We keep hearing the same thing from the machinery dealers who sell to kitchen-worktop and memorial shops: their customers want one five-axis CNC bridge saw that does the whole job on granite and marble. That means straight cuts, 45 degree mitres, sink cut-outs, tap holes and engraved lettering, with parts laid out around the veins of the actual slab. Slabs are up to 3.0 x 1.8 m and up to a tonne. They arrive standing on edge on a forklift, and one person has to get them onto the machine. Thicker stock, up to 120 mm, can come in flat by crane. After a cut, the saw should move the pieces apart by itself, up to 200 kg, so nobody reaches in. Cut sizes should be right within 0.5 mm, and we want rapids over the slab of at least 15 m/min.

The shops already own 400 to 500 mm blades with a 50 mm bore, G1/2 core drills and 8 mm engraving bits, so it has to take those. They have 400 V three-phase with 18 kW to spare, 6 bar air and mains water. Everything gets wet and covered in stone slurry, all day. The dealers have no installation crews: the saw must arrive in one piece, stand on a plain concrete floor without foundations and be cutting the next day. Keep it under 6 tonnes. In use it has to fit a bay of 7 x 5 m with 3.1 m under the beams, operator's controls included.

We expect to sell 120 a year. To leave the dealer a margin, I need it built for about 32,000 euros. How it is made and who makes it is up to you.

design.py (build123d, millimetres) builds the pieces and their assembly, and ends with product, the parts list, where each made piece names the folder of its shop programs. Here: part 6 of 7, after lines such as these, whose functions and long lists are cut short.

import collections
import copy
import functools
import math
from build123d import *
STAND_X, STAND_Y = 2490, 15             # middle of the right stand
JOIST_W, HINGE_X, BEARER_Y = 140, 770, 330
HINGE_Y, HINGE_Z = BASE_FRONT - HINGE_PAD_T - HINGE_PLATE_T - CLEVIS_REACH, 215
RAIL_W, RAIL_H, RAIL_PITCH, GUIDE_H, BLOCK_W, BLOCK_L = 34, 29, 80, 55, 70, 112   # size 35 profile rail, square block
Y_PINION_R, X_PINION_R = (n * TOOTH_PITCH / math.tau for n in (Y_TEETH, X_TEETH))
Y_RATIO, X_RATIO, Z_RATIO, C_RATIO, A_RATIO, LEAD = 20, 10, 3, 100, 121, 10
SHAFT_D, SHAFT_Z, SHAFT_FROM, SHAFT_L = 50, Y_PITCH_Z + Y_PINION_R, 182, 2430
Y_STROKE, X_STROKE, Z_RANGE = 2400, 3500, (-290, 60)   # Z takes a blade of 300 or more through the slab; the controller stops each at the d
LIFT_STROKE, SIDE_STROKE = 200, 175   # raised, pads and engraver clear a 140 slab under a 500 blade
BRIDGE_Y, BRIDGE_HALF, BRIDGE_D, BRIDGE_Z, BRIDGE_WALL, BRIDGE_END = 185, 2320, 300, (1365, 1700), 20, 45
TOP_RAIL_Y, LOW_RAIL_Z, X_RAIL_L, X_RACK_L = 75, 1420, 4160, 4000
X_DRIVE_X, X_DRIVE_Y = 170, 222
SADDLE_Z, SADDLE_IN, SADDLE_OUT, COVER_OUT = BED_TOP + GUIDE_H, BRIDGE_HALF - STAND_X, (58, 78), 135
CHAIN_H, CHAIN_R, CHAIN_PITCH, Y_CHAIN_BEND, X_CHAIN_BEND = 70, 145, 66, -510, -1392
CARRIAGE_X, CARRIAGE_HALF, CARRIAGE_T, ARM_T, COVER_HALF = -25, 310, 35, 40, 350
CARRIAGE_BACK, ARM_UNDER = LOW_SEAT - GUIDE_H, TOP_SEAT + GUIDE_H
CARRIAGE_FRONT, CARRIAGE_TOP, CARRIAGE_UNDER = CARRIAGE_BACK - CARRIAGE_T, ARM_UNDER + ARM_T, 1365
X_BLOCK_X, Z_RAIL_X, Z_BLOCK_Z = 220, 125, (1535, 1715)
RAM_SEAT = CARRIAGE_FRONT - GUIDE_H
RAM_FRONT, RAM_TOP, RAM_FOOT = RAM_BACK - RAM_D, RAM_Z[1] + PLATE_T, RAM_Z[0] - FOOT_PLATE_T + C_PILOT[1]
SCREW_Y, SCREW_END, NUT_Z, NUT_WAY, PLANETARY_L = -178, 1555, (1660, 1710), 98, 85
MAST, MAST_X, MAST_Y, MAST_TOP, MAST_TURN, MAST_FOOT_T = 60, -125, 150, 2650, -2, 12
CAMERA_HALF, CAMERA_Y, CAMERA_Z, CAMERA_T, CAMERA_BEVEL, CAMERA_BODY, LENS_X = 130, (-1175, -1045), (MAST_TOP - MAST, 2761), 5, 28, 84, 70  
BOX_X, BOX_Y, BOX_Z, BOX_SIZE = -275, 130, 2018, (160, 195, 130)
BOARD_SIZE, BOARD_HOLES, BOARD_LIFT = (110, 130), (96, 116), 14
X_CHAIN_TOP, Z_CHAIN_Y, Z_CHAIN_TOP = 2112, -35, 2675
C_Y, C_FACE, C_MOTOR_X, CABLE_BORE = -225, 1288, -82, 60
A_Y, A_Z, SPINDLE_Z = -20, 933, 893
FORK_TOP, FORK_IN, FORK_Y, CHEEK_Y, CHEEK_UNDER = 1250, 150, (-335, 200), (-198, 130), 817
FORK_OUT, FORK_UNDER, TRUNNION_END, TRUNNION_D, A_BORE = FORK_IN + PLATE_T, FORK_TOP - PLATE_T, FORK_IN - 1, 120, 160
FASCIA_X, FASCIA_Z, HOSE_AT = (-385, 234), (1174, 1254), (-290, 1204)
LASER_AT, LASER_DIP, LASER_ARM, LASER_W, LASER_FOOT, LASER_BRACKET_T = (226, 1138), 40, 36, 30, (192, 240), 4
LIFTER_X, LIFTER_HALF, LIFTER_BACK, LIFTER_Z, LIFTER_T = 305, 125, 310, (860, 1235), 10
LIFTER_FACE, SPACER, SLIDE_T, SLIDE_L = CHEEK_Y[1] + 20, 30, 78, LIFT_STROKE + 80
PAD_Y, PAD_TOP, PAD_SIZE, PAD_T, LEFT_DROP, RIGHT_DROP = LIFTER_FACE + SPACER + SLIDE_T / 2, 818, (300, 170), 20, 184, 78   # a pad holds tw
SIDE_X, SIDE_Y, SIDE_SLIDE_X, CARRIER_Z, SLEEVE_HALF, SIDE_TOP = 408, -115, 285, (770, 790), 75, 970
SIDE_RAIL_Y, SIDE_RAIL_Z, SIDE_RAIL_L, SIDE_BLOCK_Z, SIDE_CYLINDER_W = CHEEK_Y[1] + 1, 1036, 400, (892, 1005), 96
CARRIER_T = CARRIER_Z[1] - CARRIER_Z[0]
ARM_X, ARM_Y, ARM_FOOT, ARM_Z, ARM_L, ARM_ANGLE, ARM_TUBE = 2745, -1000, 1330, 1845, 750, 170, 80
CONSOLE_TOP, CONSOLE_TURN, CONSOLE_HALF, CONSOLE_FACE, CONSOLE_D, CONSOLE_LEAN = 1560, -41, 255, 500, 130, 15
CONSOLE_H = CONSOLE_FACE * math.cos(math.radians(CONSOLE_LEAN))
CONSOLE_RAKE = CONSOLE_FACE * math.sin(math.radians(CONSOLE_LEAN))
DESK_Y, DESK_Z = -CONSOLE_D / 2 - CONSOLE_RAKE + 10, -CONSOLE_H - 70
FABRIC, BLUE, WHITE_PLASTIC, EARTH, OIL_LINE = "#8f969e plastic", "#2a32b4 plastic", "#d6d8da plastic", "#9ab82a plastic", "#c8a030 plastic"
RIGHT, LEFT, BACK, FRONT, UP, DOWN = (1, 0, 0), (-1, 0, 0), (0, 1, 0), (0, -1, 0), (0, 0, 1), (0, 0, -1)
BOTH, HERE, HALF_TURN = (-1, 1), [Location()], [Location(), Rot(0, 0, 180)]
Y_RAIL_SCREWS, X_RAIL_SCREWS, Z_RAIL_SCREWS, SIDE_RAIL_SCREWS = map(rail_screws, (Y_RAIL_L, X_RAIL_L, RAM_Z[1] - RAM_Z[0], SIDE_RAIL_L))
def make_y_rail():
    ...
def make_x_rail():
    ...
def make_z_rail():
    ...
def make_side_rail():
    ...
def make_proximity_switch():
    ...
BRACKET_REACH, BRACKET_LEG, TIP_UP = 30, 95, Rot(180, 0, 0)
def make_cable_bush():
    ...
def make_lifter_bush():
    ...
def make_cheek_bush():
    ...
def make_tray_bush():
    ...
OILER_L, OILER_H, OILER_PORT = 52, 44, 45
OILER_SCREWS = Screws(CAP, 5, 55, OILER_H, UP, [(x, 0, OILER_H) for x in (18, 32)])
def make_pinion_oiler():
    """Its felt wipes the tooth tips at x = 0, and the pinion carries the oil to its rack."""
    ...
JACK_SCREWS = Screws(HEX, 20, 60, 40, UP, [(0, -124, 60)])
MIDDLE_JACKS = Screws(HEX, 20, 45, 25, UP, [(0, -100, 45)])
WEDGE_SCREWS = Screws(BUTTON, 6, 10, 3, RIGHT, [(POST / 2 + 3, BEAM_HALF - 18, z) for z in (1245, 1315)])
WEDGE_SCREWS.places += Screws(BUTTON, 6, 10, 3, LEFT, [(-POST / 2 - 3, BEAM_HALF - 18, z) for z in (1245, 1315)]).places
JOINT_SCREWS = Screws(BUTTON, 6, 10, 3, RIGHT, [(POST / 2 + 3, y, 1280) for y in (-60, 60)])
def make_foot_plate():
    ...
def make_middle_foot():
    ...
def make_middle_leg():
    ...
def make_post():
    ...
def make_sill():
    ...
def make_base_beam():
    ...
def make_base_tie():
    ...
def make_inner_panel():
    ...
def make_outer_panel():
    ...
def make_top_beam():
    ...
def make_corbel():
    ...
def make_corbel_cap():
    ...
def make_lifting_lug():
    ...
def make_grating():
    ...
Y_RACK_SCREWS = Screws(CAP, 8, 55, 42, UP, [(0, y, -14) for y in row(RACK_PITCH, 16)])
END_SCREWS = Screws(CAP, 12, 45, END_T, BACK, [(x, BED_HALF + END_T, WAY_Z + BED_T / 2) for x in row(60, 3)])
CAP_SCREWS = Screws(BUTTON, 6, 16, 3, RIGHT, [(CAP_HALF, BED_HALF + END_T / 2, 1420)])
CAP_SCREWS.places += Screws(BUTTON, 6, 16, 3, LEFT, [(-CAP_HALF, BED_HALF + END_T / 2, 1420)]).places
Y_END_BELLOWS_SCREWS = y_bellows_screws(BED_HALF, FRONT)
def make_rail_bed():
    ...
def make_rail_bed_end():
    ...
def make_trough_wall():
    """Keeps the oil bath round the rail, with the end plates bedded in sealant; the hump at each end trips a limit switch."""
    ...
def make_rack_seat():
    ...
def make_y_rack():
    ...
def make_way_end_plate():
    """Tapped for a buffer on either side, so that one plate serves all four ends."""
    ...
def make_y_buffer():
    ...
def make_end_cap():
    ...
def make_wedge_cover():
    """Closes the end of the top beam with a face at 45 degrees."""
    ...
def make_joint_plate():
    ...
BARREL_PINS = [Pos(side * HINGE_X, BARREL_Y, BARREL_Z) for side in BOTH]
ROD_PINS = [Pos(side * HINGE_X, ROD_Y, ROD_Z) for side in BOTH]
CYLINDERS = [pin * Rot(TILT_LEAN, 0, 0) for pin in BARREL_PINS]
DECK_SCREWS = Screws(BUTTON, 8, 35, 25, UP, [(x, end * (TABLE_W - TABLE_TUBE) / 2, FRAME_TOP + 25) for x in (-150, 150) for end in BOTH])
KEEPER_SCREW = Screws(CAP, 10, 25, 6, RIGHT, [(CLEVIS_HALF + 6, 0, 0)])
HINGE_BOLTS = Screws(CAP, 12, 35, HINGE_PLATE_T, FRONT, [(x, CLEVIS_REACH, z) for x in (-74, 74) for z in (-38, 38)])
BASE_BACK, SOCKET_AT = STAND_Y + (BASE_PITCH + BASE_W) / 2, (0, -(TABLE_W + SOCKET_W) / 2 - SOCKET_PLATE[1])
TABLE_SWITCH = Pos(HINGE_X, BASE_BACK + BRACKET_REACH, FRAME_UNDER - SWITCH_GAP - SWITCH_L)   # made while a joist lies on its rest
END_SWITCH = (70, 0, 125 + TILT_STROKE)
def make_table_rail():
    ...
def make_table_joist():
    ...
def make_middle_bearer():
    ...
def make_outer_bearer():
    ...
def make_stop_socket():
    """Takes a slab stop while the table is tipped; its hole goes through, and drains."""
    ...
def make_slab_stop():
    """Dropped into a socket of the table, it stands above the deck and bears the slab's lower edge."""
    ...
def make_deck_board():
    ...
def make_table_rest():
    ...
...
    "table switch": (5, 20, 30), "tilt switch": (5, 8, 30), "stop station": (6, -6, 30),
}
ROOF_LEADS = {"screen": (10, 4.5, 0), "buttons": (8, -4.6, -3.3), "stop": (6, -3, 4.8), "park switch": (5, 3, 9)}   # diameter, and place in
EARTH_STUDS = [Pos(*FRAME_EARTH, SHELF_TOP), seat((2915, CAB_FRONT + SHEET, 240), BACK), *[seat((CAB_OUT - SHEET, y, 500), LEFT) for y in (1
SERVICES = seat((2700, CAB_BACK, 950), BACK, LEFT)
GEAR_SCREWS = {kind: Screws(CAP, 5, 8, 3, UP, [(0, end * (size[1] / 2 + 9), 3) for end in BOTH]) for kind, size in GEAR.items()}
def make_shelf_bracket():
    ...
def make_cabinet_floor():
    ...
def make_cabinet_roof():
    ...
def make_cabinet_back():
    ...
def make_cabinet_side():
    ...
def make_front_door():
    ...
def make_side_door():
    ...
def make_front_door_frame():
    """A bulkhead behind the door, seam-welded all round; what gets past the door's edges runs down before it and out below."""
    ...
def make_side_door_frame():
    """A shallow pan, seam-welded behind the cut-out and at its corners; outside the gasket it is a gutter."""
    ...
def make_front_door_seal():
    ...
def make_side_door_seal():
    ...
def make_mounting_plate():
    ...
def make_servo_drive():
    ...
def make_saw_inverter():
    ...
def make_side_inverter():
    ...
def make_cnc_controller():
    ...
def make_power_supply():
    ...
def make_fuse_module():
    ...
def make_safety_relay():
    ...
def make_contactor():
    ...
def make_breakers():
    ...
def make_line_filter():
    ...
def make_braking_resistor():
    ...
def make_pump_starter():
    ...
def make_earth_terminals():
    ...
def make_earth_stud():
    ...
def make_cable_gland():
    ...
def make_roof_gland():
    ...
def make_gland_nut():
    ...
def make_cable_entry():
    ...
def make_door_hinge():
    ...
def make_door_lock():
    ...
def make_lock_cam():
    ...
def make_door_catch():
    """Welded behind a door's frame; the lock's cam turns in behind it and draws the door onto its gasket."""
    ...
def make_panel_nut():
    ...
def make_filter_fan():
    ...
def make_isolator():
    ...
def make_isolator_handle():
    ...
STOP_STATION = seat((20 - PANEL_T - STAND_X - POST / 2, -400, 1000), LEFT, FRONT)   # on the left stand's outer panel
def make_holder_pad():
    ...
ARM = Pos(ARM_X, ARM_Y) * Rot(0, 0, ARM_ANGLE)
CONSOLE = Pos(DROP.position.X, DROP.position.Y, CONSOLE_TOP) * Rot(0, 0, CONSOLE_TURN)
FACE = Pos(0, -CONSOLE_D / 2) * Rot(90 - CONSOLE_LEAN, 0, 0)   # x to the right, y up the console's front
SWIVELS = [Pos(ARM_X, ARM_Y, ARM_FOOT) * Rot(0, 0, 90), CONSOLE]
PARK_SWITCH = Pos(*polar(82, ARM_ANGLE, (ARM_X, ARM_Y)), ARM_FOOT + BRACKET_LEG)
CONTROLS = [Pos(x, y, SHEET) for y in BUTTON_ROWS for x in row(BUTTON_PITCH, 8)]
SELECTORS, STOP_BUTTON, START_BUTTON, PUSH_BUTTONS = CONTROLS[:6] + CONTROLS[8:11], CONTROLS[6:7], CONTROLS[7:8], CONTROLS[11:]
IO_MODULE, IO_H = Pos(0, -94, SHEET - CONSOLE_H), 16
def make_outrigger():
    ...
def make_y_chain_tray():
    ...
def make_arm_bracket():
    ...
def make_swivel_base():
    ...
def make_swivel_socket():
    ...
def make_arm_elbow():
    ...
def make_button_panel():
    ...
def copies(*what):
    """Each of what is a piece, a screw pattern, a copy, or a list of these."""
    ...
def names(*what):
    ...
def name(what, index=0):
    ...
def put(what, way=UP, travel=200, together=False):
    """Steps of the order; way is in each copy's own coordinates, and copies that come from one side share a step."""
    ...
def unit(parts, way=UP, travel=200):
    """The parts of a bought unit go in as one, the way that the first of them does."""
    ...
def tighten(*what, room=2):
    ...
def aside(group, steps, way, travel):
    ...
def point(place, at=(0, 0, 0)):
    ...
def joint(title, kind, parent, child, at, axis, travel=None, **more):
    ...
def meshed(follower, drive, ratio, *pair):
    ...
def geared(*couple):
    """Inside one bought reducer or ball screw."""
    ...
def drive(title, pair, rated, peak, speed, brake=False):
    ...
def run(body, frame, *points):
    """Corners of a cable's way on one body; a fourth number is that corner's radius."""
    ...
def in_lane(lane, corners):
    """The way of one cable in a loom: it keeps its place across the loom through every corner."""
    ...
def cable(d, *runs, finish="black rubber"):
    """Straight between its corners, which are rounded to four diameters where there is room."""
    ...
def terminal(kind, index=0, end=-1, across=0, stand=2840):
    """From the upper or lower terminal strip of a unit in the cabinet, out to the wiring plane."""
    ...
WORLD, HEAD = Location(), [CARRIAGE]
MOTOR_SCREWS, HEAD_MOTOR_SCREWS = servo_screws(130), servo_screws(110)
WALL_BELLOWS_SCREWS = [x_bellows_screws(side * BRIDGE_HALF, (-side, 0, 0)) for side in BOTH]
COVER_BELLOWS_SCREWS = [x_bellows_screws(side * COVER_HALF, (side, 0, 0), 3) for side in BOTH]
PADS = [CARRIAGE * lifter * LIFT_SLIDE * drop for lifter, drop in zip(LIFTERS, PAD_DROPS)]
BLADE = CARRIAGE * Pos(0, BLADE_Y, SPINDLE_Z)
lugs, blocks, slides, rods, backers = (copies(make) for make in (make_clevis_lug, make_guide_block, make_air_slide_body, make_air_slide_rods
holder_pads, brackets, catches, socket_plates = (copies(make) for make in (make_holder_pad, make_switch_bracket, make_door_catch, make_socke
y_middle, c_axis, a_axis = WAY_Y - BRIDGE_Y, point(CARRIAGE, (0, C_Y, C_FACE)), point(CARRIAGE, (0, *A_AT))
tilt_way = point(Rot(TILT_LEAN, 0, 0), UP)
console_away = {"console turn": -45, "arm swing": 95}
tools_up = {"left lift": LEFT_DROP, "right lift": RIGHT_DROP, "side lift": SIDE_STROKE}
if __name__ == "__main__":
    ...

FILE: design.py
    # With its tools up the head cuts 90 deep with a 400 blade, 115 with a 450 and 140 with a 500, and keeps 5 clear of the stone.
    # The 450 blade meets the deck at Z -188, and runs the whole stroke only before the table. Stood upright, the spindle's nose rises to 209 above the deck.
    joints = [
        joint("Y", "slide", "frame", "bridge", (0, BRIDGE_Y, SADDLE_Z), BACK, [y_middle + end * Y_STROKE / 2 for end in BOTH], after=console_away),
        joint("X", "slide", "bridge", "carriage", (CARRIAGE_X, TOP_RAIL_Y, ARM_UNDER), RIGHT, [end * X_STROKE / 2 - CARRIAGE_X for end in BOTH], after=console_away),
        joint("Z", "slide", "carriage", "ram", (CARRIAGE_X, RAM_SEAT, sum(Z_BLOCK_Z) / 2), UP, Z_RANGE, after={**console_away, **tools_up, "Y": y_middle - Y_STROKE / 2}),
        joint("C", "hinge", "ram", "fork", c_axis, UP, (-180, 180)),
        joint("A", "hinge", "fork", "cradle", a_axis, RIGHT, (0, 90), after=tools_up),
        joint("saw", "hinge", "cradle", "blade", point(BLADE), BACK),
        joint("left lift", "slide", "fork", "left pad", point(PADS[0]), UP, (LEFT_DROP - LIFT_STROKE, LEFT_DROP)),
        joint("right lift", "slide", "fork", "right pad", point(PADS[1]), UP, (RIGHT_DROP - LIFT_STROKE, RIGHT_DROP)),
        joint("side lift", "slide", "fork", "side slide", point(CARRIAGE * SIDE_BLOCKS[0]), UP, (0, SIDE_STROKE)),
        joint("engraver", "hinge", "side slide", "side rotor", point(CARRIAGE, (*SIDE_AT, CARRIER_Z[0])), UP),
        joint("tilt", "hinge", "frame", "table", (0, HINGE_Y, HINGE_Z), RIGHT, (0, 85), after={"Y": y_middle + Y_STROKE / 2, "Z": Z_RANGE[1], **console_away}),
        *[joint(f"{side} cylinder", "hinge", "frame", f"{side} barrel", point(pin), RIGHT) for side, pin in zip(("left", "right"), BARREL_PINS)],
        *[joint(f"{side} stroke", "slide", f"{side} barrel", f"{side} rod", point(pin), tilt_way) for side, pin in zip(("left", "right"), BARREL_PINS)],
        joint("cross shaft", "hinge", "bridge", "cross shaft", point(Y_DRIVE), RIGHT),
        joint("Y rotor", "hinge", "bridge", "Y rotor", point(Y_MOTOR), BACK),
        joint("X pinion", "hinge", "carriage", "X pinion", point(CARRIAGE * X_DRIVE), UP),
        joint("X rotor", "hinge", "carriage", "X rotor", point(CARRIAGE * X_MOTOR), UP),
        joint("Z screw", "hinge", "ram", "Z screw", point(CARRIAGE * STOOL), UP),
        joint("Z rotor", "hinge", "ram", "Z rotor", point(CARRIAGE * Z_MOTOR), UP),
        joint("C rotor", "hinge", "ram", "C rotor", point(CARRIAGE * C_MOTOR), UP),
        joint("A rotor", "hinge", "fork", "A rotor", point(CARRIAGE * A_MOTOR), RIGHT),
        joint("arm swing", "hinge", "frame", "arm", point(SWIVELS[0]), UP, (0, 100), after={"console turn": -45}, holds_by=[name(make_swivel_base), name(make_swivel_socket)]),
        joint("console turn", "hinge", "arm", "console", point(CONSOLE), UP, (-60, 10), holds_by=[name(make_swivel_base, 1), name(make_swivel_socket, 1)]),
    ]
    loops = [{"between": [f"{side} rod", "table"], "at": point(pin), "axis": list(RIGHT)} for side, pin in zip(("left", "right"), ROD_PINS)]
    couples = [
        meshed("cross shaft", "Y", -math.degrees(1 / Y_PINION_R), name(make_y_pinion), name(make_y_rack)),
        geared("Y rotor", "cross shaft", Y_RATIO, name(make_y_reducer_input), name(make_y_reducer_output)),
        meshed("X pinion", "X", math.degrees(1 / X_PINION_R), name(make_x_pinion), name(make_x_rack)),
        geared("X rotor", "X pinion", X_RATIO, name(make_x_reducer_input), name(make_x_reducer_output)),
        geared("Z screw", "Z", 360 / LEAD, name(make_ball_screw), name(make_ball_nut)),
        geared("Z rotor", "Z screw", Z_RATIO, name(make_z_reducer_input), name(make_z_reducer_output)),
        geared("C rotor", "C", -C_RATIO, name(make_c_reducer_input), name(make_c_reducer_output)),
        geared("A rotor", "A", -A_RATIO, name(make_a_reducer_input), name(make_a_reducer_output)),
    ]

    # Servo torque (N m) times ratio and efficiency; the servos give three times that for a moment.
    y_force, x_force = 7000 * Y_RATIO * 0.9 / Y_PINION_R, 9600 * X_RATIO * 0.9 / X_PINION_R
    z_force, c_torque, a_torque = 5400 * Z_RATIO * 0.87 * math.tau / LEAD, 4 * C_RATIO * 0.75, 4 * A_RATIO * 0.75
    air_force, tilt_torque = 0.6 * math.pi * (63 ** 2 - 20 ** 2) / 4, 15000   # at 0.6 MPa; both cylinders at 12 MPa
    drives = [
        drive("Y", names(make_y_servo, make_y_servo_rotor), y_force, 3 * y_force, 333),
        drive("X", names(make_x_servo, make_x_servo_rotor), x_force, 3 * x_force, 333),
        drive("Z", names(make_z_servo, make_z_servo_rotor), z_force, 3 * z_force, 83, brake=True),
        drive("C", [name(make_head_servo), name(make_head_servo_rotor)], c_torque, 3 * c_torque, 90, brake=True),
        drive("A", [name(make_head_servo, 1), name(make_head_servo_rotor, 1)], a_torque, 1000, 30, brake=True),
        drive("saw", names(make_saw_spindle, make_saw_spindle_rotor), 70, 105, 36000),   # full torque up to 1500 rpm, then constant power; a blade in the tool table caps it at 60 m/s on the rim
        drive("engraver", names(make_side_spindle, make_side_spindle_rotor), 1.7, 2.5, 108000),
        *[drive(title, names(body, rod), air_force, air_force, 200, brake=True) for title, body, rod in zip(("left lift", "right lift"), slides, rods)],   # the brake is a rod lock
        drive("side lift", names(make_side_cylinder, make_side_cylinder_rod), air_force, air_force, 200, brake=True),
        drive("tilt", [name(make_tilt_barrel), name(make_tilt_rod)], tilt_torque, tilt_torque, 2, brake=True),   # both cylinders push, and their valves hold the load
    ]
    slings = [   # bellows fold and link chains roll between their two bodies; neither ever comes taut
        *[[cover, "frame", "bridge"] for cover in names(make_pleated_bellows_front, make_pleated_bellows_rear, make_flexible_drag_chain_y)],
        *[[cover, "bridge", "carriage"] for cover in names(make_pleated_bellows_left, make_pleated_bellows_right, make_flexible_drag_chain_x)],
        [name(make_flexible_drag_chain_z), "carriage", "ram"],
        [name(make_pleated_bellows_left_boot), "left pad", "fork"],
        [name(make_pleated_bellows_right_boot), "right pad", "fork"],
    ]

    # ------------------------------------------------------------ cables and hoses
    def chain(place, line, parent, child):
        """A drag chain's centre line; place puts a point of it into the machine."""
        return [(parent if k < 3 else child, Vector(place(*at)), [CHAIN_R] * (k in (1, 2))) for k, at in enumerate(line)]

    def carriage(*points):
        return run("carriage", CARRIAGE, *points)

    def ram(*points):
        return run("ram", CARRIAGE, *points)

    def fork(*points):
        return run("fork", CARRIAGE, *points)

    def frame(*points):
        return run("frame", WORLD, *points)

    tray_y = sum(X_CHAIN_Y) / 2
    stretches = {
        "cabinet": frame((LOOM_X, CAB_BACK - 90, LOOM_Z)),
        "rise": frame((LOOM_X, CAB_BACK + 290, LOOM_Z, 100), (LOOM_X, CAB_BACK + 290, Y_CHAIN_LOW, 100)),
        "Y chain": chain(lambda y, z: (LOOM_X, y, z), Y_CHAIN_LINE, "frame", "bridge")[1:-1],
        "X tray": run("bridge", WORLD, (LOOM_X, tray_y, Y_CHAIN_TOP, 96), (Y_DROP_X + 300, tray_y, X_CHAIN_LOW)),
        "X chain": chain(lambda x, z: (x, tray_y, z), X_CHAIN_LINE, "bridge", "carriage")[1:] + carriage((BOX_X + 105, tray_y, X_CHAIN_TOP)),
        "tower": carriage((0, tray_y, X_CHAIN_TOP, 85), (0, Z_CHAIN_LINE[0][0], X_CHAIN_TOP, 85)),
        "Z chain": chain(lambda y, z: (CARRIAGE_X, y, z), Z_CHAIN_LINE, "carriage", "ram"),
        "hood": ram((0, Z_CHAIN_Y, 2170, 70), (150, Z_CHAIN_Y, 2170, 70), (150, -150, 2190)),
        "ram": ram((*RAM_WAY, 2230, 80), (*RAM_WAY, 1700)),
        "C bore": ram((*RAM_WAY, 1560, 100), (0, C_Y, 1440, 90)) + fork((0, C_Y, FORK_TOP)),
    }

    def loom(lane, first, last):
        titles = list(stretches)
        start, end = (sum(len(stretches[t]) for t in titles[:titles.index(title) + past]) for title, past in ((first, 0), (last, 1)))
        return in_lane(lane, [corner for stretch in stretches.values() for corner in stretch])[start:end]

    def through_entry(title, *levels):
        _, right, down = LOOM[title]
        return frame(*[(LOOM_X + right, CAB_BACK + y, LOOM_Z - down) for y in levels])

    def motor_lead(title, source, last, *runs, finish="#e0731c plastic"):
        d, *lane = LOOM[title]
        return cable(d, source, through_entry(title, -170), loom(lane, "cabinet", last), *runs, finish=finish)

    def beside(way, *offset):
        return [(body, at + Vector(offset), radius) for body, at, radius in way]

    def supply_hose(d, port, lane, *runs, finish="black rubber"):
        start = run("frame", SERVICES, (port, 30, 32), (port, 110 - lane[1], 32), (port - 100, 170 - lane[1], 130))
        return cable(d, start, loom(lane, "rise", "C bore"), *runs, finish=finish)

    def gland(k):
        """From a terminal of the sensor board, out of the junction box."""
        x, z = GLANDS[k]
        return run("carriage", CARRIAGE * BOX, (x, -50, BOARD_LIFT + 8), (x, -72, z), (x, -165, z))

    def through_cheek(side, y, z, out=215):
        return fork((side * 20, C_Y + 10, 1185), (side * 95, CHEEK_WAY[0] + y, CHEEK_WAY[1] + z), (side * out, CHEEK_WAY[0] + y, CHEEK_WAY[1] + z))

    island_front, island_back, island_side, lifter_way = -75, 95, FORK_OUT + 50, LIFTER_X + LIFTER_WAY[0]
    slide_top, side_ports, a_socket = PAD_TOP + SLIDE_BODY + SLIDE_L, SIDE_SLIDE_X - SIDE_CYLINDER_W / 2, A_CASE_END + ADAPTER_T + HEAD_SOCKET
    to_lifters = [fork((195, island_front, 1164), (195, -124, 1164), (-lifter_way, -124, 1164), (-lifter_way, 60, 1150)), fork((lifter_way, island_back, 1150))]

    def lifter_lines(side, way):
        """Air to both ends of the cylinder, to its rod lock and to the ejector, the lead of ejector and reed switches, and the vacuum hose with slack for the stroke."""
        ejector, flank, lock = side * (LIFTER_X - 55), side * (LIFTER_X - 90), PAD_TOP + SLIDE_BODY + 15
        ends = [(8, BLUE, 6, -5, [(side * (LIFTER_X - 75), PAD_Y + 20, slide_top + 45), (side * (LIFTER_X - 75), PAD_Y + 20, slide_top)]),
                (8, BLUE, 6, 6, [(side * 222, 172, 1175), (ejector, 172, 1175)]),
                (8, BLUE, -6, -5, [(side * 194, 200, 1100), (side * 194, 200, lock + 45), (flank, 200, lock + 45)]),
                (4, BLUE, 0, -12, [(side * 200, 166, 1135), (side * 200, 240, 1090), (side * 200, 240, lock), (flank, 240, lock)]),
                (6, "black rubber", -6, 6, [(side * 210, 172, 1210), (ejector, 172, 1210)])]
        onward = way[1:] + fork((side * lifter_way, 166, 1150))
        lines = [cable(d, beside(way[:1], side * across, 0, up), beside(onward, side * across, across, up), fork(*end), finish=finish) for d, finish, across, up, end in ends]
        lifter, port, trap = CARRIAGE * LIFTERS[side > 0], PAD_Y + VACUUM_PORT[1], LIFTER_FACE + 62
        slack = ((18, trap, EJECTOR_Z), (18, 284, EJECTOR_Z), (88, 282, 1130), (-88, 282, 1060), (88, 282, 990), (-60, 280, 940), (0, port + 4, 895))
        return [*lines, cable(4, run("fork", lifter, (-18, 240, slide_top), (-18, 240, EJECTOR_Z), (-18, trap, EJECTOR_Z))),
                cable(8, run("fork", lifter, *slack), run(("left pad", "right pad")[side > 0], PADS[side > 0], (*VACUUM_PORT, FITTING_H)))]

    def under_base(title, source, y, *runs):
        """Down the cabinet's back and along the underside of the base."""
        d, right, down = LOOM[title]
        return cable(d, source, through_entry(title, -110), frame((LOOM_X + right, y, LOOM_Z - down), (LOOM_X + right, y, 70)), *runs)

    def y_oil_line(k, side):
        """Back through the X chain, down into the beam and along it to a saddle."""
        drop, y = Y_DROP_X + 55, 445 + 10 * k
        beam = [(drop, y, X_CHAIN_LOW), (drop, y, 1590), (drop, 225, 1590), (side * 330, 160, 1590), (side * 420, 160, 1522), (side * (BRIDGE_HALF + 45), 160, 1522)]
        return cable(4, carriage((280 + 10 * k, 298, 1860), (280 + 10 * k, 470, 1860), (120, 470, X_CHAIN_TOP)), loom((-42, -8 - 6 * k), "X chain", "X chain")[::-1], run("bridge", WORLD, *beam),
                     run("bridge", SADDLES[k], (-60, 20, 1580)), run("bridge", SADDLES[k] * Y_OILER, (OILER_L + 25, 0, OILER_H + 40), (OILER_L + 25, 0, OILER_H / 2), (OILER_L, 0, OILER_H / 2)), finish=OIL_LINE)

    def oil_line(k, *points):
        """From the lubricator's metering block along the top of the carriage."""
        x, y, across = 266 + 5 * k, -20 - 5 * k, points[0][0]
        trunk = [(x, 60, oil_top), (x, y, oil_top), (across, y, oil_top)] if across < x else []
        return cable(4, carriage((x, 162, oil_top + 45), (x, 120, oil_top + 45), *trunk, *points), finish=OIL_LINE)

    def to_x_blocks(side):
        drop, block_end = side * (CARRIAGE_HALF + 18), side * (X_BLOCK_X + BLOCK_L / 2)
        return [[(drop, y, oil_top), (drop, y, z + 30), (drop, port, z), (block_end, port, z)] for y, port, z in ((TOP_RAIL_Y, TOP_RAIL_Y, ARM_UNDER - 12), (8, -12, LOW_RAIL_Z))]

    oil_top, meter_y = CARRIAGE_TOP + 6, CARRIAGE_FRONT - 8
    z_low, z_high = (z + BLOCK_L / 2 for z in Z_BLOCK_Z)
    oil_points = [
        *to_x_blocks(-1),
        [(0, CARRIAGE_FRONT - 4, oil_top), (0, CARRIAGE_FRONT - 4, NUT_Z[1] + 7), (0, SCREW_Y + 46.5, NUT_Z[1] + 7)],
        *[[(x, meter_y, oil_top), (x, meter_y, z + 2), (METER_X + METER_L, meter_y, z + 2)] for x, z in zip((-225, -240), METER_Z)],
        [(Z_RAIL_X, -80, oil_top), (Z_RAIL_X, -80, z_high)],
        [(172, -80, oil_top), (172, -80, z_low + 28), (Z_RAIL_X, -80, z_low + 28), (Z_RAIL_X, -80, z_low)],
        *to_x_blocks(1),
    ]
    in_cabinet = [
        (16, ("filter", 0, 1), ("breakers", 0, 1, -90)), (16, ("breakers", 0, -1, -90), ("contactor", 0, -1)), (16, ("contactor", 0, 1), ("contactor", 1, 1)),
        (16, ("contactor", 1, -1), ("breakers", 0, 1, -30)), (16, ("breakers", 0, -1, -45), ("saw inverter", 0, -1)), (10, ("breakers", 0, -1, -10), ("servo", 4, -1, 20)),
        (10, ("breakers", 0, -1, 25), ("side inverter", 0, -1)), (10, ("breakers", 0, -1, 60), ("starter", 0, 1)), (8, ("breakers", 0, -1, 95), ("supply", 0, -1)),
        *[(10, ("servo", k + 1, -1, -12), ("servo", k, -1, 12)) for k in range(4)], (10, ("saw inverter", 0, -1, 50), ("resistor", 0, 1)),
        (10, ("supply", 0, -1, 30), ("fuses", 0, -1)), (6, ("fuses", 0, 1, -28), ("controller", 0, 1, 90)), (6, ("fuses", 0, 1, -17), ("controller", 0, 1, 70)), (6, ("fuses", 0, 1, -6), ("safety relay", 0, 1)),
        (6, ("safety relay", 0, 1, 14), ("servo", 4, -1)), (6, ("safety relay", 0, 1, -14), ("controller", 0, 1, 110)),
        (6, ("safety relay", 0, 1, 7), ("saw inverter", 0, -1, -70)), (6, ("safety relay", 0, 1, -7), ("side inverter", 0, -1, -55)),
        (6, ("safety relay", 0, -1), ("contactor", 0, -1, -25)), (6, ("safety relay", 0, -1, 14), ("contactor", 1, -1, -25)), (6, ("controller", 0, 1, -80), ("servo", 0, -1, -20)),
        (6, ("controller", 0, 1, 40), ("side inverter", 0, -1, -40)), (6, ("controller", 0, 1, 10), ("saw inverter", 0, -1, -50)), (6, ("controller", 0, -1), ("starter", 0, 1, -14)),
    ]
    isolator_back = ISOLATOR.position + Vector(0, 65, 0)
    console_way = [*frame((*ROOF_WAY, 1100), (*ROOF_WAY, 1265), (ARM_X + 60, CAB_FRONT - 10, 1225), (ARM_X, ARM_Y + 85, 1140), (ARM_X, ARM_Y, 1140)),
                   *run("arm", ARM, (0, 0, ARM_Z - 8), (ARM_L, 0, ARM_Z - 8)), *run("console", CONSOLE, (0, 0, -70))]

    def up_the_arm(title, source, *runs):
        d, x, y = ROOF_LEADS[title]
        return cable(d, source, beside(console_way, x, y, x), *runs)

    def behind_panel(x, y):
        return run("console", CONSOLE * FACE, (0, y + 50, -85), (x, y, -85), (x, y, -48))

    # Rails: 400 V three-phase from the plant through isolator, line filter, the 50 A breaker and two contactors in series to the branch breakers;
    # 24 V, 20 A, from the power supply, which the 4 A branch feeds ahead of the contactors, through the fuse module: 6 A each for controller, outputs and brakes,
    # 4 A for the console, 3 A for the head, 2 A for the safety relay and 1 A for each fan.
    # Servos Y, X, Z, C and A: the 16 A branch, one servo drive each (24 A peak); one hybrid cable each carries 1.5 mm2 power, earth, the encoder and the brake.
    # Saw spindle: 32 A, 15 kW inverter, 4 x 6 mm2 and the thermistor pair; it runs only while the flow switch sees water in its jacket, where 1.2 kW warm 6 l/min by 3 K.
    # Engraving spindle: 10 A, 4 kW inverter, 4 x 1.5 mm2. Pump: 10 A, its starter, 4 x 1.5 mm2; the tilt valve on controller outputs.
    # X and Z switches, lubricator, valve island, ejectors, reed switches and line laser: 24 V, 3 A, through the sensor board to the controller. Y switches: controller inputs.
    # Table, tilt and park switches: controller inputs. X, Y and Z move only while the table is down, and the table only with the console parked, Y at the back, Z and the tools up, and C and A at 0.
    # The tilt switch stops the pump at 85 degrees. Until the park switch is covered, Y is kept behind -550 and X left of 850, short of the console.
    # With X beyond 1600 either way, C stands only at quarter turns, clear of the stands and the splash flaps. A tilts only while the reed switches see pads and engraver up.
    # Each rod lock is released by a 3/2 valve of its own, and closes without air or power.
    # Camera and panel PC: 24 V and Ethernet. Buttons and lamps: two-core leads to the console's terminals. Fans: 24 V; they keep the cabinet's 750 W to a rise of 15 K.
    # The stop button or the stop station opens the safety relay (stop category 1). Its instant contacts make drives and inverters brake at full current: the bridge stands within 25 mm,
    # and the blade within 1.5 s on the resistor. After 3 s its delayed contacts drop both contactors and every torque enable, and the holding brakes close.
    # Earth: the plant's earth core goes to the earth terminals, and from there to a stud on the frame, the cabinet and each door. Every 400 V cable has its earth core.
    cables = [
        cable(25, frame((2900, 900, 13), (*CABINET_INLET, 13), (*CABINET_INLET, 250), (2900, -600, 250), (2860, -640, 762), tuple(isolator_back))),
        cable(16, frame(tuple(isolator_back + Vector(0, 0, 14)), (2880, -600, 800), (2880, 60, 340)), terminal("filter")[::-1]),
        *[cable(d, terminal(*a), terminal(*b)[::-1], finish="#77797a plastic") for d, a, b in in_cabinet],
        *[cable(5, terminal("fuses", 0, 1, 17 + 11 * k, 2900), run("frame", vent, (55, 0, -90), (55, 0, -45))) for k, vent in enumerate(VENTS)],
        motor_lead("Y", terminal("servo", 0, 1), "X tray", run("bridge", WORLD, (Y_DROP_X, 470, X_CHAIN_LOW), (Y_DROP_X, 478, SHAFT_Z), (83, 478, SHAFT_Z))),
        motor_lead("X", terminal("servo", 1, 1), "X chain", carriage((X_DRIVE_X, 470, 2110), (X_DRIVE_X, 400, 2038), (X_DRIVE_X, X_DRIVE_Y + 83, 2038))),
        motor_lead("Z", terminal("servo", 2, 1), "hood", ram((150, SCREW_Y, 2240), (150, SCREW_Y, 2328), (83, SCREW_Y, 2328))),
        motor_lead("C", terminal("servo", 3, 1), "ram", ram((60, C_Y + 35, 1600), (60, C_Y + 35, RAM_FOOT + HEAD_SOCKET), (30, C_Y, RAM_FOOT + HEAD_SOCKET), (C_MOTOR_X + 73, C_Y, RAM_FOOT + HEAD_SOCKET))),
        motor_lead("A", terminal("servo", 4, 1), "C bore", through_cheek(-1, -10, -10, a_socket), fork((-a_socket, A_Y, 1140), (-a_socket, A_Y, A_Z + 73))),
        motor_lead("saw", terminal("saw inverter", 0, 1), "C bore", fork((0, C_Y + 20, 1170), (-30, C_Y + 30, 1040), (-30, -100, 1150)), run("cradle", CARRIAGE * SPINDLE_PLUG, (0, 0, PLUG_H + 90), (0, 0, PLUG_H))),
        motor_lead("engraver", terminal("side inverter", 0, 1), "C bore", through_cheek(1, -18, 8, 290), fork((*SIDE_AT, 1225)), run("side slide", CARRIAGE, (*SIDE_AT, SIDE_TOP + 30))),
        motor_lead("Y switches", terminal("controller", 0, -1, 60), "X tray", run("bridge", WORLD, (Y_DROP_X + 40, 450, X_CHAIN_LOW), (Y_DROP_X + 40, 440, 1560), (Y_DROP_X + 40, 225, 1545),
                   (BRIDGE_HALF - 60, 210, 1522), (BRIDGE_HALF + 45, 210, 1522)), run("bridge", SADDLES[0] * Y_SWITCHES[0], (0, 0, 70), (0, 0, 16)), finish="black rubber"),
        cable(5, run("bridge", SADDLES[0] * Y_SWITCHES[0], (0, 0, 16), (0, 0, 90)), run("bridge", SADDLES[0] * Y_SWITCHES[1], (0, 0, 90), (0, 0, 16))),
        motor_lead("signals", terminal("controller", 0, -1, 90), "X chain", carriage((BOX_X + 165, 400, 2090), (BOX_X + 60, 300, 1950), (BOX_X + 45, 110, 1850), (BOX_X - 72, 120, 1835)), gland(3)[::-1], finish="#77797a plastic"),
        motor_lead("camera", terminal("controller", 0, -1, 30), "X chain", carriage((-120, 400, 2105), (-195, 220, 1880), (-195, MAST_Y, 1880)),
                   run("carriage", CARRIAGE * BOOM, (0, 0, 1880), (0, 0, MAST_TOP - 25), (0, LENS_AT[1], MAST_TOP - 20), (LENS_X - CAMERA_BODY / 2, LENS_AT[1], MAST_TOP - 20)), finish="#3a8a3a plastic"),
        cable(5, gland(2), carriage((BOX_X + 20, 85, 1845), (60, 85, 1860)), run("carriage", CARRIAGE * X_SWITCH, (0, 0, 60), (0, 0, 16))),
        cable(5, gland(5), carriage((BOX_X, 60, 1840), (*SWITCH_WAY, 1850), (*SWITCH_WAY, 1500)), run("carriage", CARRIAGE * Z_SWITCHES[0], (0, 0, 16))),
        cable(5, gland(0), carriage((BOX_X - 10, 50, 1830), (-4, 18, 1845), (-4, 18, 1745)), run("carriage", CARRIAGE * Z_SWITCHES[1], (0, 0, 43), (0, 0, 16))),
        cable(6, gland(1), carriage((BOX_X + 10, 100, 1835), (60, 70, 1880), (287, 100, 1890), (287, 162, 1890))),
        cable(9, gland(4), carriage((BOX_X, 75, 1850), (-60, 75, 1900), (-20, 240, 2150)), loom((14, 10), "Z chain", "C bore"), through_cheek(1, 0, -15, 205), fork((205, island_front, 1135))),
        cable(4, fork((182, island_front, 1145), (182, -118, 1145), (85, -118, 1145), (80, -90, 1075)), run("cradle", CARRIAGE, (80, A_Y - 20, 1004), (80, -226, 990), (190, -226, 1150)),
              run("cradle", CARRIAGE * LASER, (-30, 0, LASER_ARM - 22), (-11, 0, LASER_ARM - 22))),
        up_the_arm("screen", terminal("controller", 0, -1, -30), behind_panel(60, -150)),
        up_the_arm("buttons", terminal("controller", 0, -1, -70), run("console", CONSOLE * IO_MODULE, (-144, 25, 150), (-144, 8, 70), (-144, 8, IO_H))),
        up_the_arm("stop", terminal("safety relay", 0, -1, -14), behind_panel(*tuple(STOP_BUTTON[0].position)[:2])),
        cable(ROOF_LEADS["park switch"][0], terminal("controller", 0, -1, -50), beside(console_way[:2], *ROOF_LEADS["park switch"][1:], 15), run("frame", PARK_SWITCH * TIP_UP, (0, -110, 60), (0, 0, 60), (0, 0, 16))),
        under_base("table switch", terminal("controller", 0, -1, 75, 2870), 350, frame((HINGE_X + 120, 350, 70), (HINGE_X + 120, 420, 55), (HINGE_X + 120, BASE_BACK + BRACKET_REACH, 55)),
                   run("frame", TABLE_SWITCH * TIP_UP, (0, 0, 140), (0, 0, 16))),
        under_base("tilt switch", terminal("controller", 0, -1, 45, 2880), 362, frame((HINGE_X + 200, 362, 70)), run("right barrel", CYLINDERS[1] * Pos(END_SWITCH), (70, 0, 0), (0, 0, 0))),
        under_base("stop station", terminal("safety relay", 0, -1, -7, 2890), 374, frame((-STAND_X - 120, 374, 70), (-STAND_X - 120, -400, 300)), run("frame", STOP_STATION, (0, -120, 40), (0, -34, 40))),
        *[cable(4, run("console", CONSOLE * FACE * control, (0, 0, -48), (0, 0, -80)), run("console", CONSOLE * IO_MODULE, (control.position.X, 10 if k < 8 else -8, IO_H)))
          for k, control in enumerate(CONTROLS) if control not in STOP_BUTTON],
        cable(LOOM["water valve"][0], terminal("controller", 0, -1, 110, 2860), through_entry("water valve", -110, 110), run("frame", SERVICES, (0, 90, 110), (0, 0, 110), (0, 0, 60))),
        cable(4, run("console", CONSOLE, (150, DESK_Y - 35, DESK_Z + 8), (208, DESK_Y + 10, DESK_Z + 8), (215, DESK_Y + 25, DESK_Z - 130), (300, DESK_Y + 10, DESK_Z - 150), (215, -CONSOLE_RAKE, DESK_Z - 40),
                     (215, -CONSOLE_RAKE, 30 - CONSOLE_H)), run("console", CONSOLE * FACE, (190, -240, -80), (190, -240, -48))),
        cable(3, run("console", CONSOLE, (CONSOLE_HALF + 70, DESK_Y - 31, DESK_Z + 5), (CONSOLE_HALF + 70, DESK_Y + 5, DESK_Z + 5), (CONSOLE_HALF + 50, DESK_Y + 10, DESK_Z - 170), (220, DESK_Y + 30, DESK_Z - 120),
                     (220, -CONSOLE_RAKE, DESK_Z - 40), (220, -CONSOLE_RAKE, 30 - CONSOLE_H)), run("console", CONSOLE * FACE, (170, -240, -80), (170, -240, -48))),
        cable(LOOM["pump"][0], terminal("starter", 0, -1, 0, 2945), through_entry("pump", -110, 110), frame((2860, 582, 900), (2860, 582, 690), (2818, 582, 690))),
        cable(LOOM["tilt valve"][0], terminal("controller", 0, -1, -100, 2960), through_entry("tilt valve", -90, 90), frame((2925, 560, 900), (2925, 560, 560))),
        cable(8, frame((2900, 100, 250), (2840, -120, 282)), terminal("earth", 0, -1, 40, 2760)[::-1], finish=EARTH),
        *[cable(6, terminal("earth", 0, 1, 25 * k - 40, 2760), run("frame", stud, (0, 0, 110), (0, 0, 16)), finish=EARTH) for k, stud in enumerate(EARTH_STUDS)],
        # blade water; water and air to the island; water to the union, through the saw's jacket to the rear nozzle, and through the engraver
        supply_hose(16, 30, (0, 15), fork((30, C_Y - 30, 1196), (130, *HOSE_AT), (290, *HOSE_AT), (420, -330, 1285, 150), (595, -385, 1200, 130)),
                    run("cradle", CARRIAGE, (538, -340, 1030, 160), (VALVE_OUTLET[0] + 128, VALVE_OUTLET[1], 970, 90), (VALVE_OUTLET[0] + 128, VALVE_OUTLET[1], VALVE_OUTLET[2] + 55))),
        supply_hose(10, 12, (-15, -19), through_cheek(1, -5, 0, 218), fork((218, island_front, 1150)), finish=WHITE_PLASTIC),
        supply_hose(10, -25, (-14, 10), through_cheek(1, 12, -14, 190), fork((190, island_front, 1120)), finish=BLUE),
        cable(8, fork((205, island_front, 1105), (205, -150, 1133), (55, -150, 1133), (50, -100, 1075)),
              run("cradle", CARRIAGE, (55, A_Y, 1006), (55, A_Y + 70, 1006), (92, A_Y + 110, 965), (92, TAIL + 35, 965), (86, UNION_Y + 34, SPINDLE_Z + 10), (86, UNION_Y + 34, SPINDLE_Z - 60),
                  (62, UNION_Y + 34, SPINDLE_Z - 60)), finish=WHITE_PLASTIC),
        cable(8, fork((218, island_front, 1100), (218, -159, 1144), (70, -159, 1144), (64, -100, 1080)), run("cradle", CARRIAGE, (68, A_Y, 1008), (68, A_Y + 70, 1008), (80, A_Y + 110, 975), (80, TAIL + 82, 975)),
              run("cradle", CARRIAGE * JACKET_PORTS[0], (0, 0, 50), (0, 0, FITTING_H)), finish=WHITE_PLASTIC),
        cable(8, run("cradle", CARRIAGE * JACKET_PORTS[1], (0, 0, FITTING_H), (0, 0, 50)),
              run("cradle", CARRIAGE, (-80, TAIL + 82, 975), (-80, A_Y + 110, 975), (-55, A_Y + 70, 1008), (-55, -130, 1008), (50, -227, 1008), (REAR_INLET[0], -227, 970), (*REAR_INLET[:2], 915), REAR_INLET),
              finish=WHITE_PLASTIC),
        cable(8, fork((island_side, 0, 1130), (300, 0, 1130), (SIDE_X, SIDE_Y + 35, 1200)), run("side slide", CARRIAGE, (SIDE_X, SIDE_Y + 35, SIDE_TOP)), finish=WHITE_PLASTIC),
        *[cable(8, run("side slide", CARRIAGE * nozzle, (-30, 0, 110), (0, 0, 110), (0, 0, CARRIER_T + FITTING_H)), finish=WHITE_PLASTIC) for nozzle in NOZZLES],
        cable(6, fork((island_side, 80, 1170), (side_ports, 80, 1170)), finish=BLUE),
        cable(6, fork((200, 80, 1090), (200, 80, 1025), (side_ports, 80, 1025)), finish=BLUE),
        cable(4, fork((216, 64, 1090), (216, 64, 988), (side_ports, 64, 988)), finish=BLUE),   # rod lock
        cable(4, fork((island_side, 62, 1130), (side_ports, 62, 1130))),
        *[line for side, way in zip(BOTH, to_lifters) for line in lifter_lines(side, way)],
        # oil to the ball nut, to the Z and X blocks and to the three pinions
        *[oil_line(k, *points) for k, points in enumerate(oil_points)],
        *[cable(4, carriage((METER_X + METER_L, meter_y, z - 2), (-Z_RAIL_X - BLOCK_W / 2, meter_y, z - 2)), finish=OIL_LINE) for z in METER_Z],
        cable(4, carriage((270, 162, oil_top + 60), (270, 105, oil_top + 60), (140, 100, oil_top + 40)), run("carriage", CARRIAGE * X_OILER, (OILER_PORT, 0, -ARM_T - 45), (OILER_PORT, 0, 0)), finish=OIL_LINE),
        *[y_oil_line(k, side) for k, side in enumerate((1, -1))],
        # oil to both sides of each tilt cylinder
        *[cable(14, frame((2950, y, 500), (3030, y, 500), (3030, y, 30), (place.position.X + 170, y, 30)), run(body, place, (170, 0, z), (85, 0, z)))
          for body, place, pair in zip(("left barrel", "right barrel"), CYLINDERS, ((575, 555), (535, 515))) for y, z in zip(pair, (120, 150))],
    ]

    # ------------------------------------------------------------ order of assembly
    keys, switches, dogs, nuts, bushes = (copies(make) for make in (make_shaft_key, make_proximity_switch, make_switch_dog, make_panel_nut, make_cable_bush))
    fittings, studs, gland_nuts, stop_sockets = (copies(make) for make in (make_hose_fitting, make_earth_stud, make_gland_nut, make_stop_socket))
    oilers, oiler_screws = copies(make_pinion_oiler), copies(OILER_SCREWS)
    pins, keepers, keeper_screws = (copies(item) for item in (make_clevis_pin, make_pin_keeper, KEEPER_SCREW))
    motor_screws, slide_screws, servos, rotors = (copies(item) for item in (MOTOR_SCREWS, SLIDE_SCREWS, make_head_servo, make_head_servo_rotor))
    bases, sockets, elbows, flanges = (copies(make) for make in (make_swivel_base, make_swivel_socket, make_arm_elbow, make_blade_flange))

    def pinned(first, last):
        return [*put(pins[first:last], LEFT, 130), *put(keepers[first:last], RIGHT, 20), *tighten(keeper_screws[first:last])]

    def half(k, *what):
        """The first or the second half of the copies of each."""
        return [c for item in what for c in copies(item)[k * len(copies(item)) // 2:(k + 1) * len(copies(item)) // 2]]

    def saddle(k):
        steps = [*put(half(k, make_saddle_wall)), *put(half(k, make_beam_pad), LEFT), *put(half(k, make_saddle_sole, make_saddle_cheek), RIGHT), *put(half(k, make_saddle_end)), *put(half(k, make_x_buffer))]
        return aside(("right saddle", "left saddle")[k], steps, (RIGHT, LEFT)[k], 300)

    def lifter(k):
        side_spindle = [*put(make_side_rail), *tighten(SIDE_RAIL_SCREWS), *put(blocks[12:], FRONT, 300), *put(make_slide_upright, FRONT), *tighten(SIDE_BLOCK_SCREWS),
                        *unit([make_side_cylinder, make_side_cylinder_rod], BACK), *tighten(SIDE_CYLINDER_SCREWS), *put(make_spindle_carrier, DOWN), *tighten(UPRIGHT_SCREWS, CARRIER_SCREW),
                        *unit([make_side_spindle, make_side_spindle_rotor], UP, 400), *tighten(SIDE_SPINDLE_SCREWS), *put(make_collet, DOWN), *put(make_engraving_bit, DOWN),
                        *put(make_spindle_sleeve, FRONT), *tighten(*SLEEVE_SCREWS), *put(make_side_nozzle, DOWN), *put(fittings[2:4], UP, 20)]
        steps = [*put(half(k, make_lifter_plate)), *put(half(k, make_lifter_floor), DOWN), *put(half(k, make_lifter_roof)), *put(half(k, make_lifter_bush), FRONT),
                 *put(half(k, make_slide_spacer), BACK), *unit([slides[k], rods[k]], DOWN, 350), *tighten(slide_screws[4 * k:4 * k + 4]),
                 *put(half(k, make_vacuum_ejector), BACK), *tighten(half(k, EJECTOR_SCREWS)), *side_spindle * k,
                 *put((make_pleated_bellows_left_boot, make_pleated_bellows_right_boot)[k], DOWN), *tighten(half(k, BOOT_TOP_SCREWS)),
                 *aside(("left vacuum pad", "right vacuum pad")[k], [*put(half(k, make_vacuum_pad)), *put(fittings[k], UP, 20)], DOWN, 200),
                 *put(half(k, make_pad_screw_seal, make_boot_screw_seal), UP, 20), *tighten(half(k, PAD_SCREWS, BOOT_FOOT_SCREWS)), *put(half(k, make_pad_seal), DOWN)]
        return aside(("left lifter", "right lifter")[k], steps, (LEFT, RIGHT)[k], 400)

    frame_steps = [
        *put([make_foot_plate, make_middle_foot]), *tighten(JACK_SCREWS, MIDDLE_JACKS), *put([make_post, make_middle_leg]),
        *put(make_sill, RIGHT), *put(make_base_beam, FRONT), *put(make_base_tie), *put(make_inner_panel, LEFT), *put(make_outer_panel, RIGHT),
        *put(make_corbel, BACK), *put(make_corbel_cap, DOWN), *put(make_top_beam), *put(make_rail_bed), *put(make_rail_bed_end), *put(make_trough_wall, RIGHT),
        *put(make_lifting_lug, UP, 500), *put(make_table_rest), *put(make_hinge_pad, FRONT), *put(lugs[4:8], FRONT), *put(socket_plates[3:], FRONT), *put(stop_sockets[3:], FRONT),
        *put([make_shelf_bracket, make_outrigger, make_arm_bracket], RIGHT), *put([make_y_chain_tray, make_holder_pad, studs[0]]), *put(brackets[0], BACK), *put(brackets[1]), *put(make_grating),
        *[step for k, side in enumerate(("left", "right")) for step in aside(f"{side} hinge", [*put(half(k, make_hinge_plate)), *put(lugs[2 * k:2 * k + 2], FRONT)], FRONT, 200)],
        *tighten(HINGE_BOLTS), *put(switches[:2], UP, 70), *put(make_slab_stop, UP, 120),
        *put([make_y_rail, make_rack_seat]), *put(make_y_rack), *tighten(Y_RAIL_SCREWS, Y_RACK_SCREWS), *put(blocks[:4], BACK, 2000),
        *put(make_way_end_plate, BACK), *tighten(END_SCREWS), *put(make_y_buffer, UP, 20),
        *put(make_wedge_cover, BACK, 250), *tighten(WEDGE_SCREWS), *put(make_joint_plate, RIGHT), *tighten(JOINT_SCREWS),
    ]
    table_steps = [
        *put(make_table_joist), *put([make_middle_bearer, make_outer_bearer]), *put(make_table_rail, FRONT), *put(socket_plates[:3], FRONT), *put(stop_sockets[:3], FRONT),
        *put(make_knuckle_plate, DOWN), *put(make_knuckle, DOWN), *put(lugs[8:], FRONT), *put(make_hinge_bush, RIGHT, 80),
        *put(make_deck_board), *tighten(DECK_SCREWS),
    ]
    bridge_steps = [
        *put(make_bridge_beam), *put(make_x_rail), *tighten(X_RAIL_SCREWS), *put(make_x_rack, RIGHT), *tighten(X_RACK_SCREWS),
        *put(dogs[:2]), *tighten(copies(DOG_SCREW)[:2]), *put(blocks[4:8], BACK, 2700),
        *unit([make_y_reducer_case, make_y_reducer_output, make_y_reducer_input], BACK, 300), *tighten(Y_GEARBOX_SCREWS),
        *put(copies(make_shaft_coupling)[:1], RIGHT, 2300), *put(copies(make_shaft_coupling)[1:], LEFT, 2300),
        *saddle(0), *saddle(1), *tighten(BEAM_BOLTS), *put(make_y_pinion),
        *aside("right shaft", [*put(copies(make_cross_shaft)[:1]), *put(keys[0])], RIGHT, 2500),
        *aside("left shaft", [*put(copies(make_cross_shaft)[1:]), *put(keys[1])], LEFT, 2500),
        *tighten(Y_PINION_SCREW), *put(oilers[:2], RIGHT, 60), *tighten(oiler_screws[:4]), *put([make_flange_bearing_housing, make_flange_bearing_insert], RIGHT), *tighten(BEARING_BOLTS, INSERT_SCREW),
        *unit([make_y_servo, make_y_servo_rotor]), *tighten(motor_screws[:4]), *put(switches[2:4], UP, 70),
        *aside("X tray", [*put(make_x_chain_tray), *put(make_cable_tray, RIGHT), *put([make_tray_bracket, make_chain_lug], DOWN)], UP, 200), *tighten(TRAY_BRACKET_SCREWS),
        *put(make_tray_bush, UP, 20),
    ]
    carriage_steps = [   # on the bench: the rails lie against their shoulders, and the blocks take their places from the rails before they are tightened
        *put(make_ram), *tighten(STAY_STUD), *put([make_dowel, make_diamond_pin], DOWN, 40), *put([make_z_rail, dogs[2:]]), *tighten(Z_RAIL_SCREWS, copies(DOG_SCREW)[2:]), *put(blocks[8:12], FRONT, 750),
        *put(make_carriage, BACK), *tighten(Z_BLOCK_SCREWS), *put(switches[4:], UP, 70), *put(make_striker, DOWN, 60), *put(oilers[2], UP, 60), *tighten(STRIKER_SCREWS, oiler_screws[4:]),
    ]
    mast_steps = [
        *put(make_mast_foot), *put([make_mast, make_chain_tower, make_box_bracket]), *put(make_boom, FRONT), *put(make_camera_floor, FRONT), *put(make_camera_strap, DOWN), *put(make_chain_shelf),
        *put(bushes[0], UP, 20), *put(make_camera), *tighten(CAMERA_SCREWS),
        *aside("camera hood", [*put(make_camera_hood), *put(make_camera_hood_side)], UP, 200), *tighten(CAMERA_HOOD_SCREWS),
        *put(make_junction_box), *tighten(BOX_SCREWS), *put(make_sensor_board), *tighten(BOARD_SCREWS), *put(make_junction_lid), *tighten(BOX_LID_SCREWS),
    ]

    ram_steps = [
        *aside("nut bracket", [*put(make_nut_bracket), *put([make_z_buffer, make_z_top_buffer], UP, 20)], FRONT, 300),
        *tighten(NUT_BRACKET_SCREWS), *unit([make_ball_screw, make_ball_nut], UP, 550), *tighten(NUT_SCREWS),
        *put(make_ram_head_plate), *tighten(RAM_TOP_SCREWS), *put(make_screw_key),
        *aside("thrust bearing", [*put(make_motor_stool), *unit([make_thrust_bearing_outer, make_thrust_bearing_inner], DOWN), *put(make_bearing_retainer, DOWN), *tighten(RETAINER_SCREWS)], UP, 200),
        *put(make_locknut), *unit([make_z_reducer_case, make_z_reducer_output, make_z_reducer_input]), *tighten(Z_REDUCER_SCREWS),
        *unit([make_z_servo, make_z_servo_rotor]), *tighten(motor_screws[8:]), *put(make_chain_plate, BACK, 60), *tighten(Z_PLATE_SCREWS),
        *aside("C drive", [*put(make_ram_foot_plate), *unit([make_c_reducer_case, make_c_reducer_output, make_c_reducer_input], DOWN), *tighten(C_CASE_SCREWS),
                           *unit([servos[0], rotors[0]]), *tighten(HEAD_MOTOR_SCREWS)], DOWN, 250), *tighten(RAM_FOOT_SCREWS),
    ]
    cradle_steps = [*put(make_cradle_tube), *put(make_trunnion, RIGHT)]
    head_steps = [
        *aside("fork", [*put(make_swivel_plate), *put(make_fork_cheek, DOWN), *put(make_fork_rib, DOWN), *put(make_neck)], DOWN, 100), *tighten(NECK_SCREWS),
        *put(make_cheek_bush, UP, 40),
        *aside("cradle", cradle_steps, DOWN, 260),
        *unit([make_a_reducer_case, make_a_reducer_output, make_a_reducer_input], LEFT), *tighten(A_CASE_SCREWS, A_OUTPUT_SCREWS, room=100),
        *put(make_motor_adapter), *unit([servos[1], rotors[1]]), *tighten(A_MOTOR_SCREWS, room=200),
        *unit([make_a_bearing_outer, make_a_bearing_inner], RIGHT), *put(make_stub_axle, RIGHT), *tighten(AXLE_SCREWS), *put(make_bearing_cap, RIGHT), *tighten(BEARING_CAP_SCREWS, room=50),
        *unit([make_saw_spindle, make_saw_spindle_rotor], BACK, 600), *tighten(TAIL_SCREWS), *put([make_spindle_plug, fittings[4:]], UP, 40),
        *unit([make_water_union, make_water_union_rotor], BACK), *tighten(UNION_SCREWS), *put(make_valve_island, RIGHT), *tighten(ISLAND_SCREWS, room=50),
        *aside("drive housing", [*put(make_drive_housing), *put(make_drive_housing_front, FRONT), *put(make_motor_cap, DOWN), *put(make_curtain_angle, DOWN), *tighten(CURTAIN_SCREWS),
                                 *put(make_slit_curtain, BACK), *tighten(CURTAIN_CLAMP_SCREWS)], LEFT, 320), *tighten(HOUSING_SCREWS[0]),
        *lifter(0), *lifter(1), *tighten(LIFTER_BOLTS),
        *put(make_lifter_housing, BACK), *tighten(*LIFTER_SCREWS),
        *aside("side housing", [*put(make_side_spindle_housing), *put(make_side_spindle_lid)], RIGHT, 400), *tighten(HOUSING_SCREWS[1]),
        *put(make_fascia, FRONT), *put(bushes[1], UP, 20), *put(make_name_plate, FRONT), *tighten(FASCIA_SCREWS),
        *aside("guard", [*put(make_guard_back), *put(make_guard_band, FRONT), *put(make_guard_front, FRONT), *put(make_knob_boss), *put(make_tail_flap, FRONT), *put(make_water_valve, DOWN),
                         *put(make_laser_bracket), *put(make_line_laser, BACK), *tighten(TAIL_FLAP_SCREWS, VALVE_SCREWS, LASER_SCREW)], FRONT, 200), *tighten(GUARD_SCREWS),
        *put(make_flange_key, UP, 12), *put(flanges[:1], FRONT), *put(make_saw_blade, FRONT), *put(flanges[1:], BACK), *put(make_arbor_nut, FRONT),
        *put(make_guard_cover, FRONT), *put(make_guard_knob), *[{"put": [nozzle], "path": [[-12, 0, 0], [0, 0, -160]]} for nozzle in names(make_rear_nozzle, make_blade_nozzle)],
    ]
    cover_steps = [
        *put([make_left_carriage_cover], LEFT), *put([make_right_carriage_cover], RIGHT), *tighten(*SIDE_COVER_SCREWS), *put(make_oil_meter, UP, 20),
        *put(make_hood_stay), *put(make_hood, FRONT, 350), *tighten(HOOD_SCREW),
        *put([make_pleated_bellows_front, make_pleated_bellows_rear], UP, 160), *tighten(Y_END_BELLOWS_SCREWS, SADDLE_BELLOWS_SCREWS, room=150), *put(make_end_cap, BACK), *tighten(CAP_SCREWS),
        *aside("right saddle cover", [*put(copies(make_saddle_cover)[0]), *put(copies(make_saddle_cover_side)[0], RIGHT)], RIGHT, 600),
        *aside("left saddle cover", [*put(copies(make_saddle_cover)[1]), *put(copies(make_saddle_cover_side)[1], RIGHT)], LEFT, 300), *tighten(*SADDLE_COVER_SCREWS),
        *put([make_pleated_bellows_left, make_pleated_bellows_right], FRONT, 400), *tighten(*WALL_BELLOWS_SCREWS, *COVER_BELLOWS_SCREWS),
        *aside("splash hood", [*put(make_splash_gusset), *put(make_splash_wall, FRONT), *put(make_splash_front_gusset, FRONT), *put(make_flap_hanger, LEFT), *tighten(HANGER_SCREWS),
                               *put(make_rear_splash_flap, RIGHT), *put(make_splash_flap, RIGHT), *put(make_flap_strip, RIGHT), *tighten(FLAP_SCREWS)], RIGHT, 300), *tighten(SPLASH_SCREWS),
        *[{"put": [chain], "in_place": "threaded"} for chain in names(make_flexible_drag_chain_y, make_flexible_drag_chain_x, make_flexible_drag_chain_z)],
        *tighten(Y_CHAIN_FOOT_SCREWS, Y_CHAIN_HEAD_SCREWS, X_CHAIN_FOOT_SCREWS, X_CHAIN_HEAD_SCREWS, Z_CHAIN_FOOT_SCREWS, Z_CHAIN_HEAD_SCREWS, room=80),
    ]
    cabinet_steps = [
        *put(make_cabinet_floor), *put(make_cabinet_back),
        *put(make_mounting_plate, RIGHT), *put(make_cabinet_side, RIGHT), *put(backers[1::2], DOWN, 40), *put(studs[3], UP, 30),
        *put(make_side_door_frame, LEFT, 100), *put(make_front_door_frame, UP, 1100), *put(make_door_catch, DOWN, 40), *put(make_cabinet_roof), *put([make_cable_gland, make_roof_gland], UP, 30),
        *put(gland_nuts, DOWN, 30), *put(make_cable_entry, UP, 30), *tighten(copies(ENTRY_SCREWS)),
        {"put": names(ENTRY_SCREWS.nut), "path": [[0, -200, 0], [0, 0, -300], [400, 0, 0]]},
        *put([make_servo_drive, make_saw_inverter, make_side_inverter, make_cnc_controller, make_power_supply, make_fuse_module, make_safety_relay, make_contactor, make_breakers,
              make_line_filter, make_braking_resistor, make_pump_starter, make_earth_terminals], UP, 450), *tighten(list(GEAR_SCREWS.values())),
    ]
    locks, fans, cams = (copies(make) for make in (make_door_lock, make_filter_fan, make_lock_cam))

    def door(k, leaf):
        """A door with its earth stud, hinge backers, lock and fan."""
        fixings = slice(4 * k, 4 * k + 4)
        return [*put(leaf), *put(studs[1 + k]), *put(backers[fixings][::2], DOWN), *put([locks[k], fans[k]]), *put(nuts[k], DOWN, 100),
                *tighten(copies(VENT_SCREWS)[fixings]), *put(copies(VENT_SCREWS.nut)[fixings], UP, 100)]

    door_steps = [   # a cam goes on while its door stands open
        *put(make_side_door_seal, RIGHT, 50), *put(make_front_door_seal, FRONT, 50),
        *aside("side door", door(1, make_side_door), RIGHT, 200), {"put": names(cams[1]), "path": [[-120, 0, 0], [0, -400, 0]]}, *tighten(copies(CAM_SCREW)[1:]),
        *aside("front door", [*door(0, make_front_door), *unit([make_isolator, make_isolator_handle]), *tighten(ISOLATOR_SCREWS)], FRONT, 200),
        *put(make_door_hinge), *tighten(HINGE_SCREWS), *put(cams[0], DOWN, 30), *tighten(copies(CAM_SCREW)[:1]),
    ]
    panel_way = put(make_button_panel)[0]["from"]
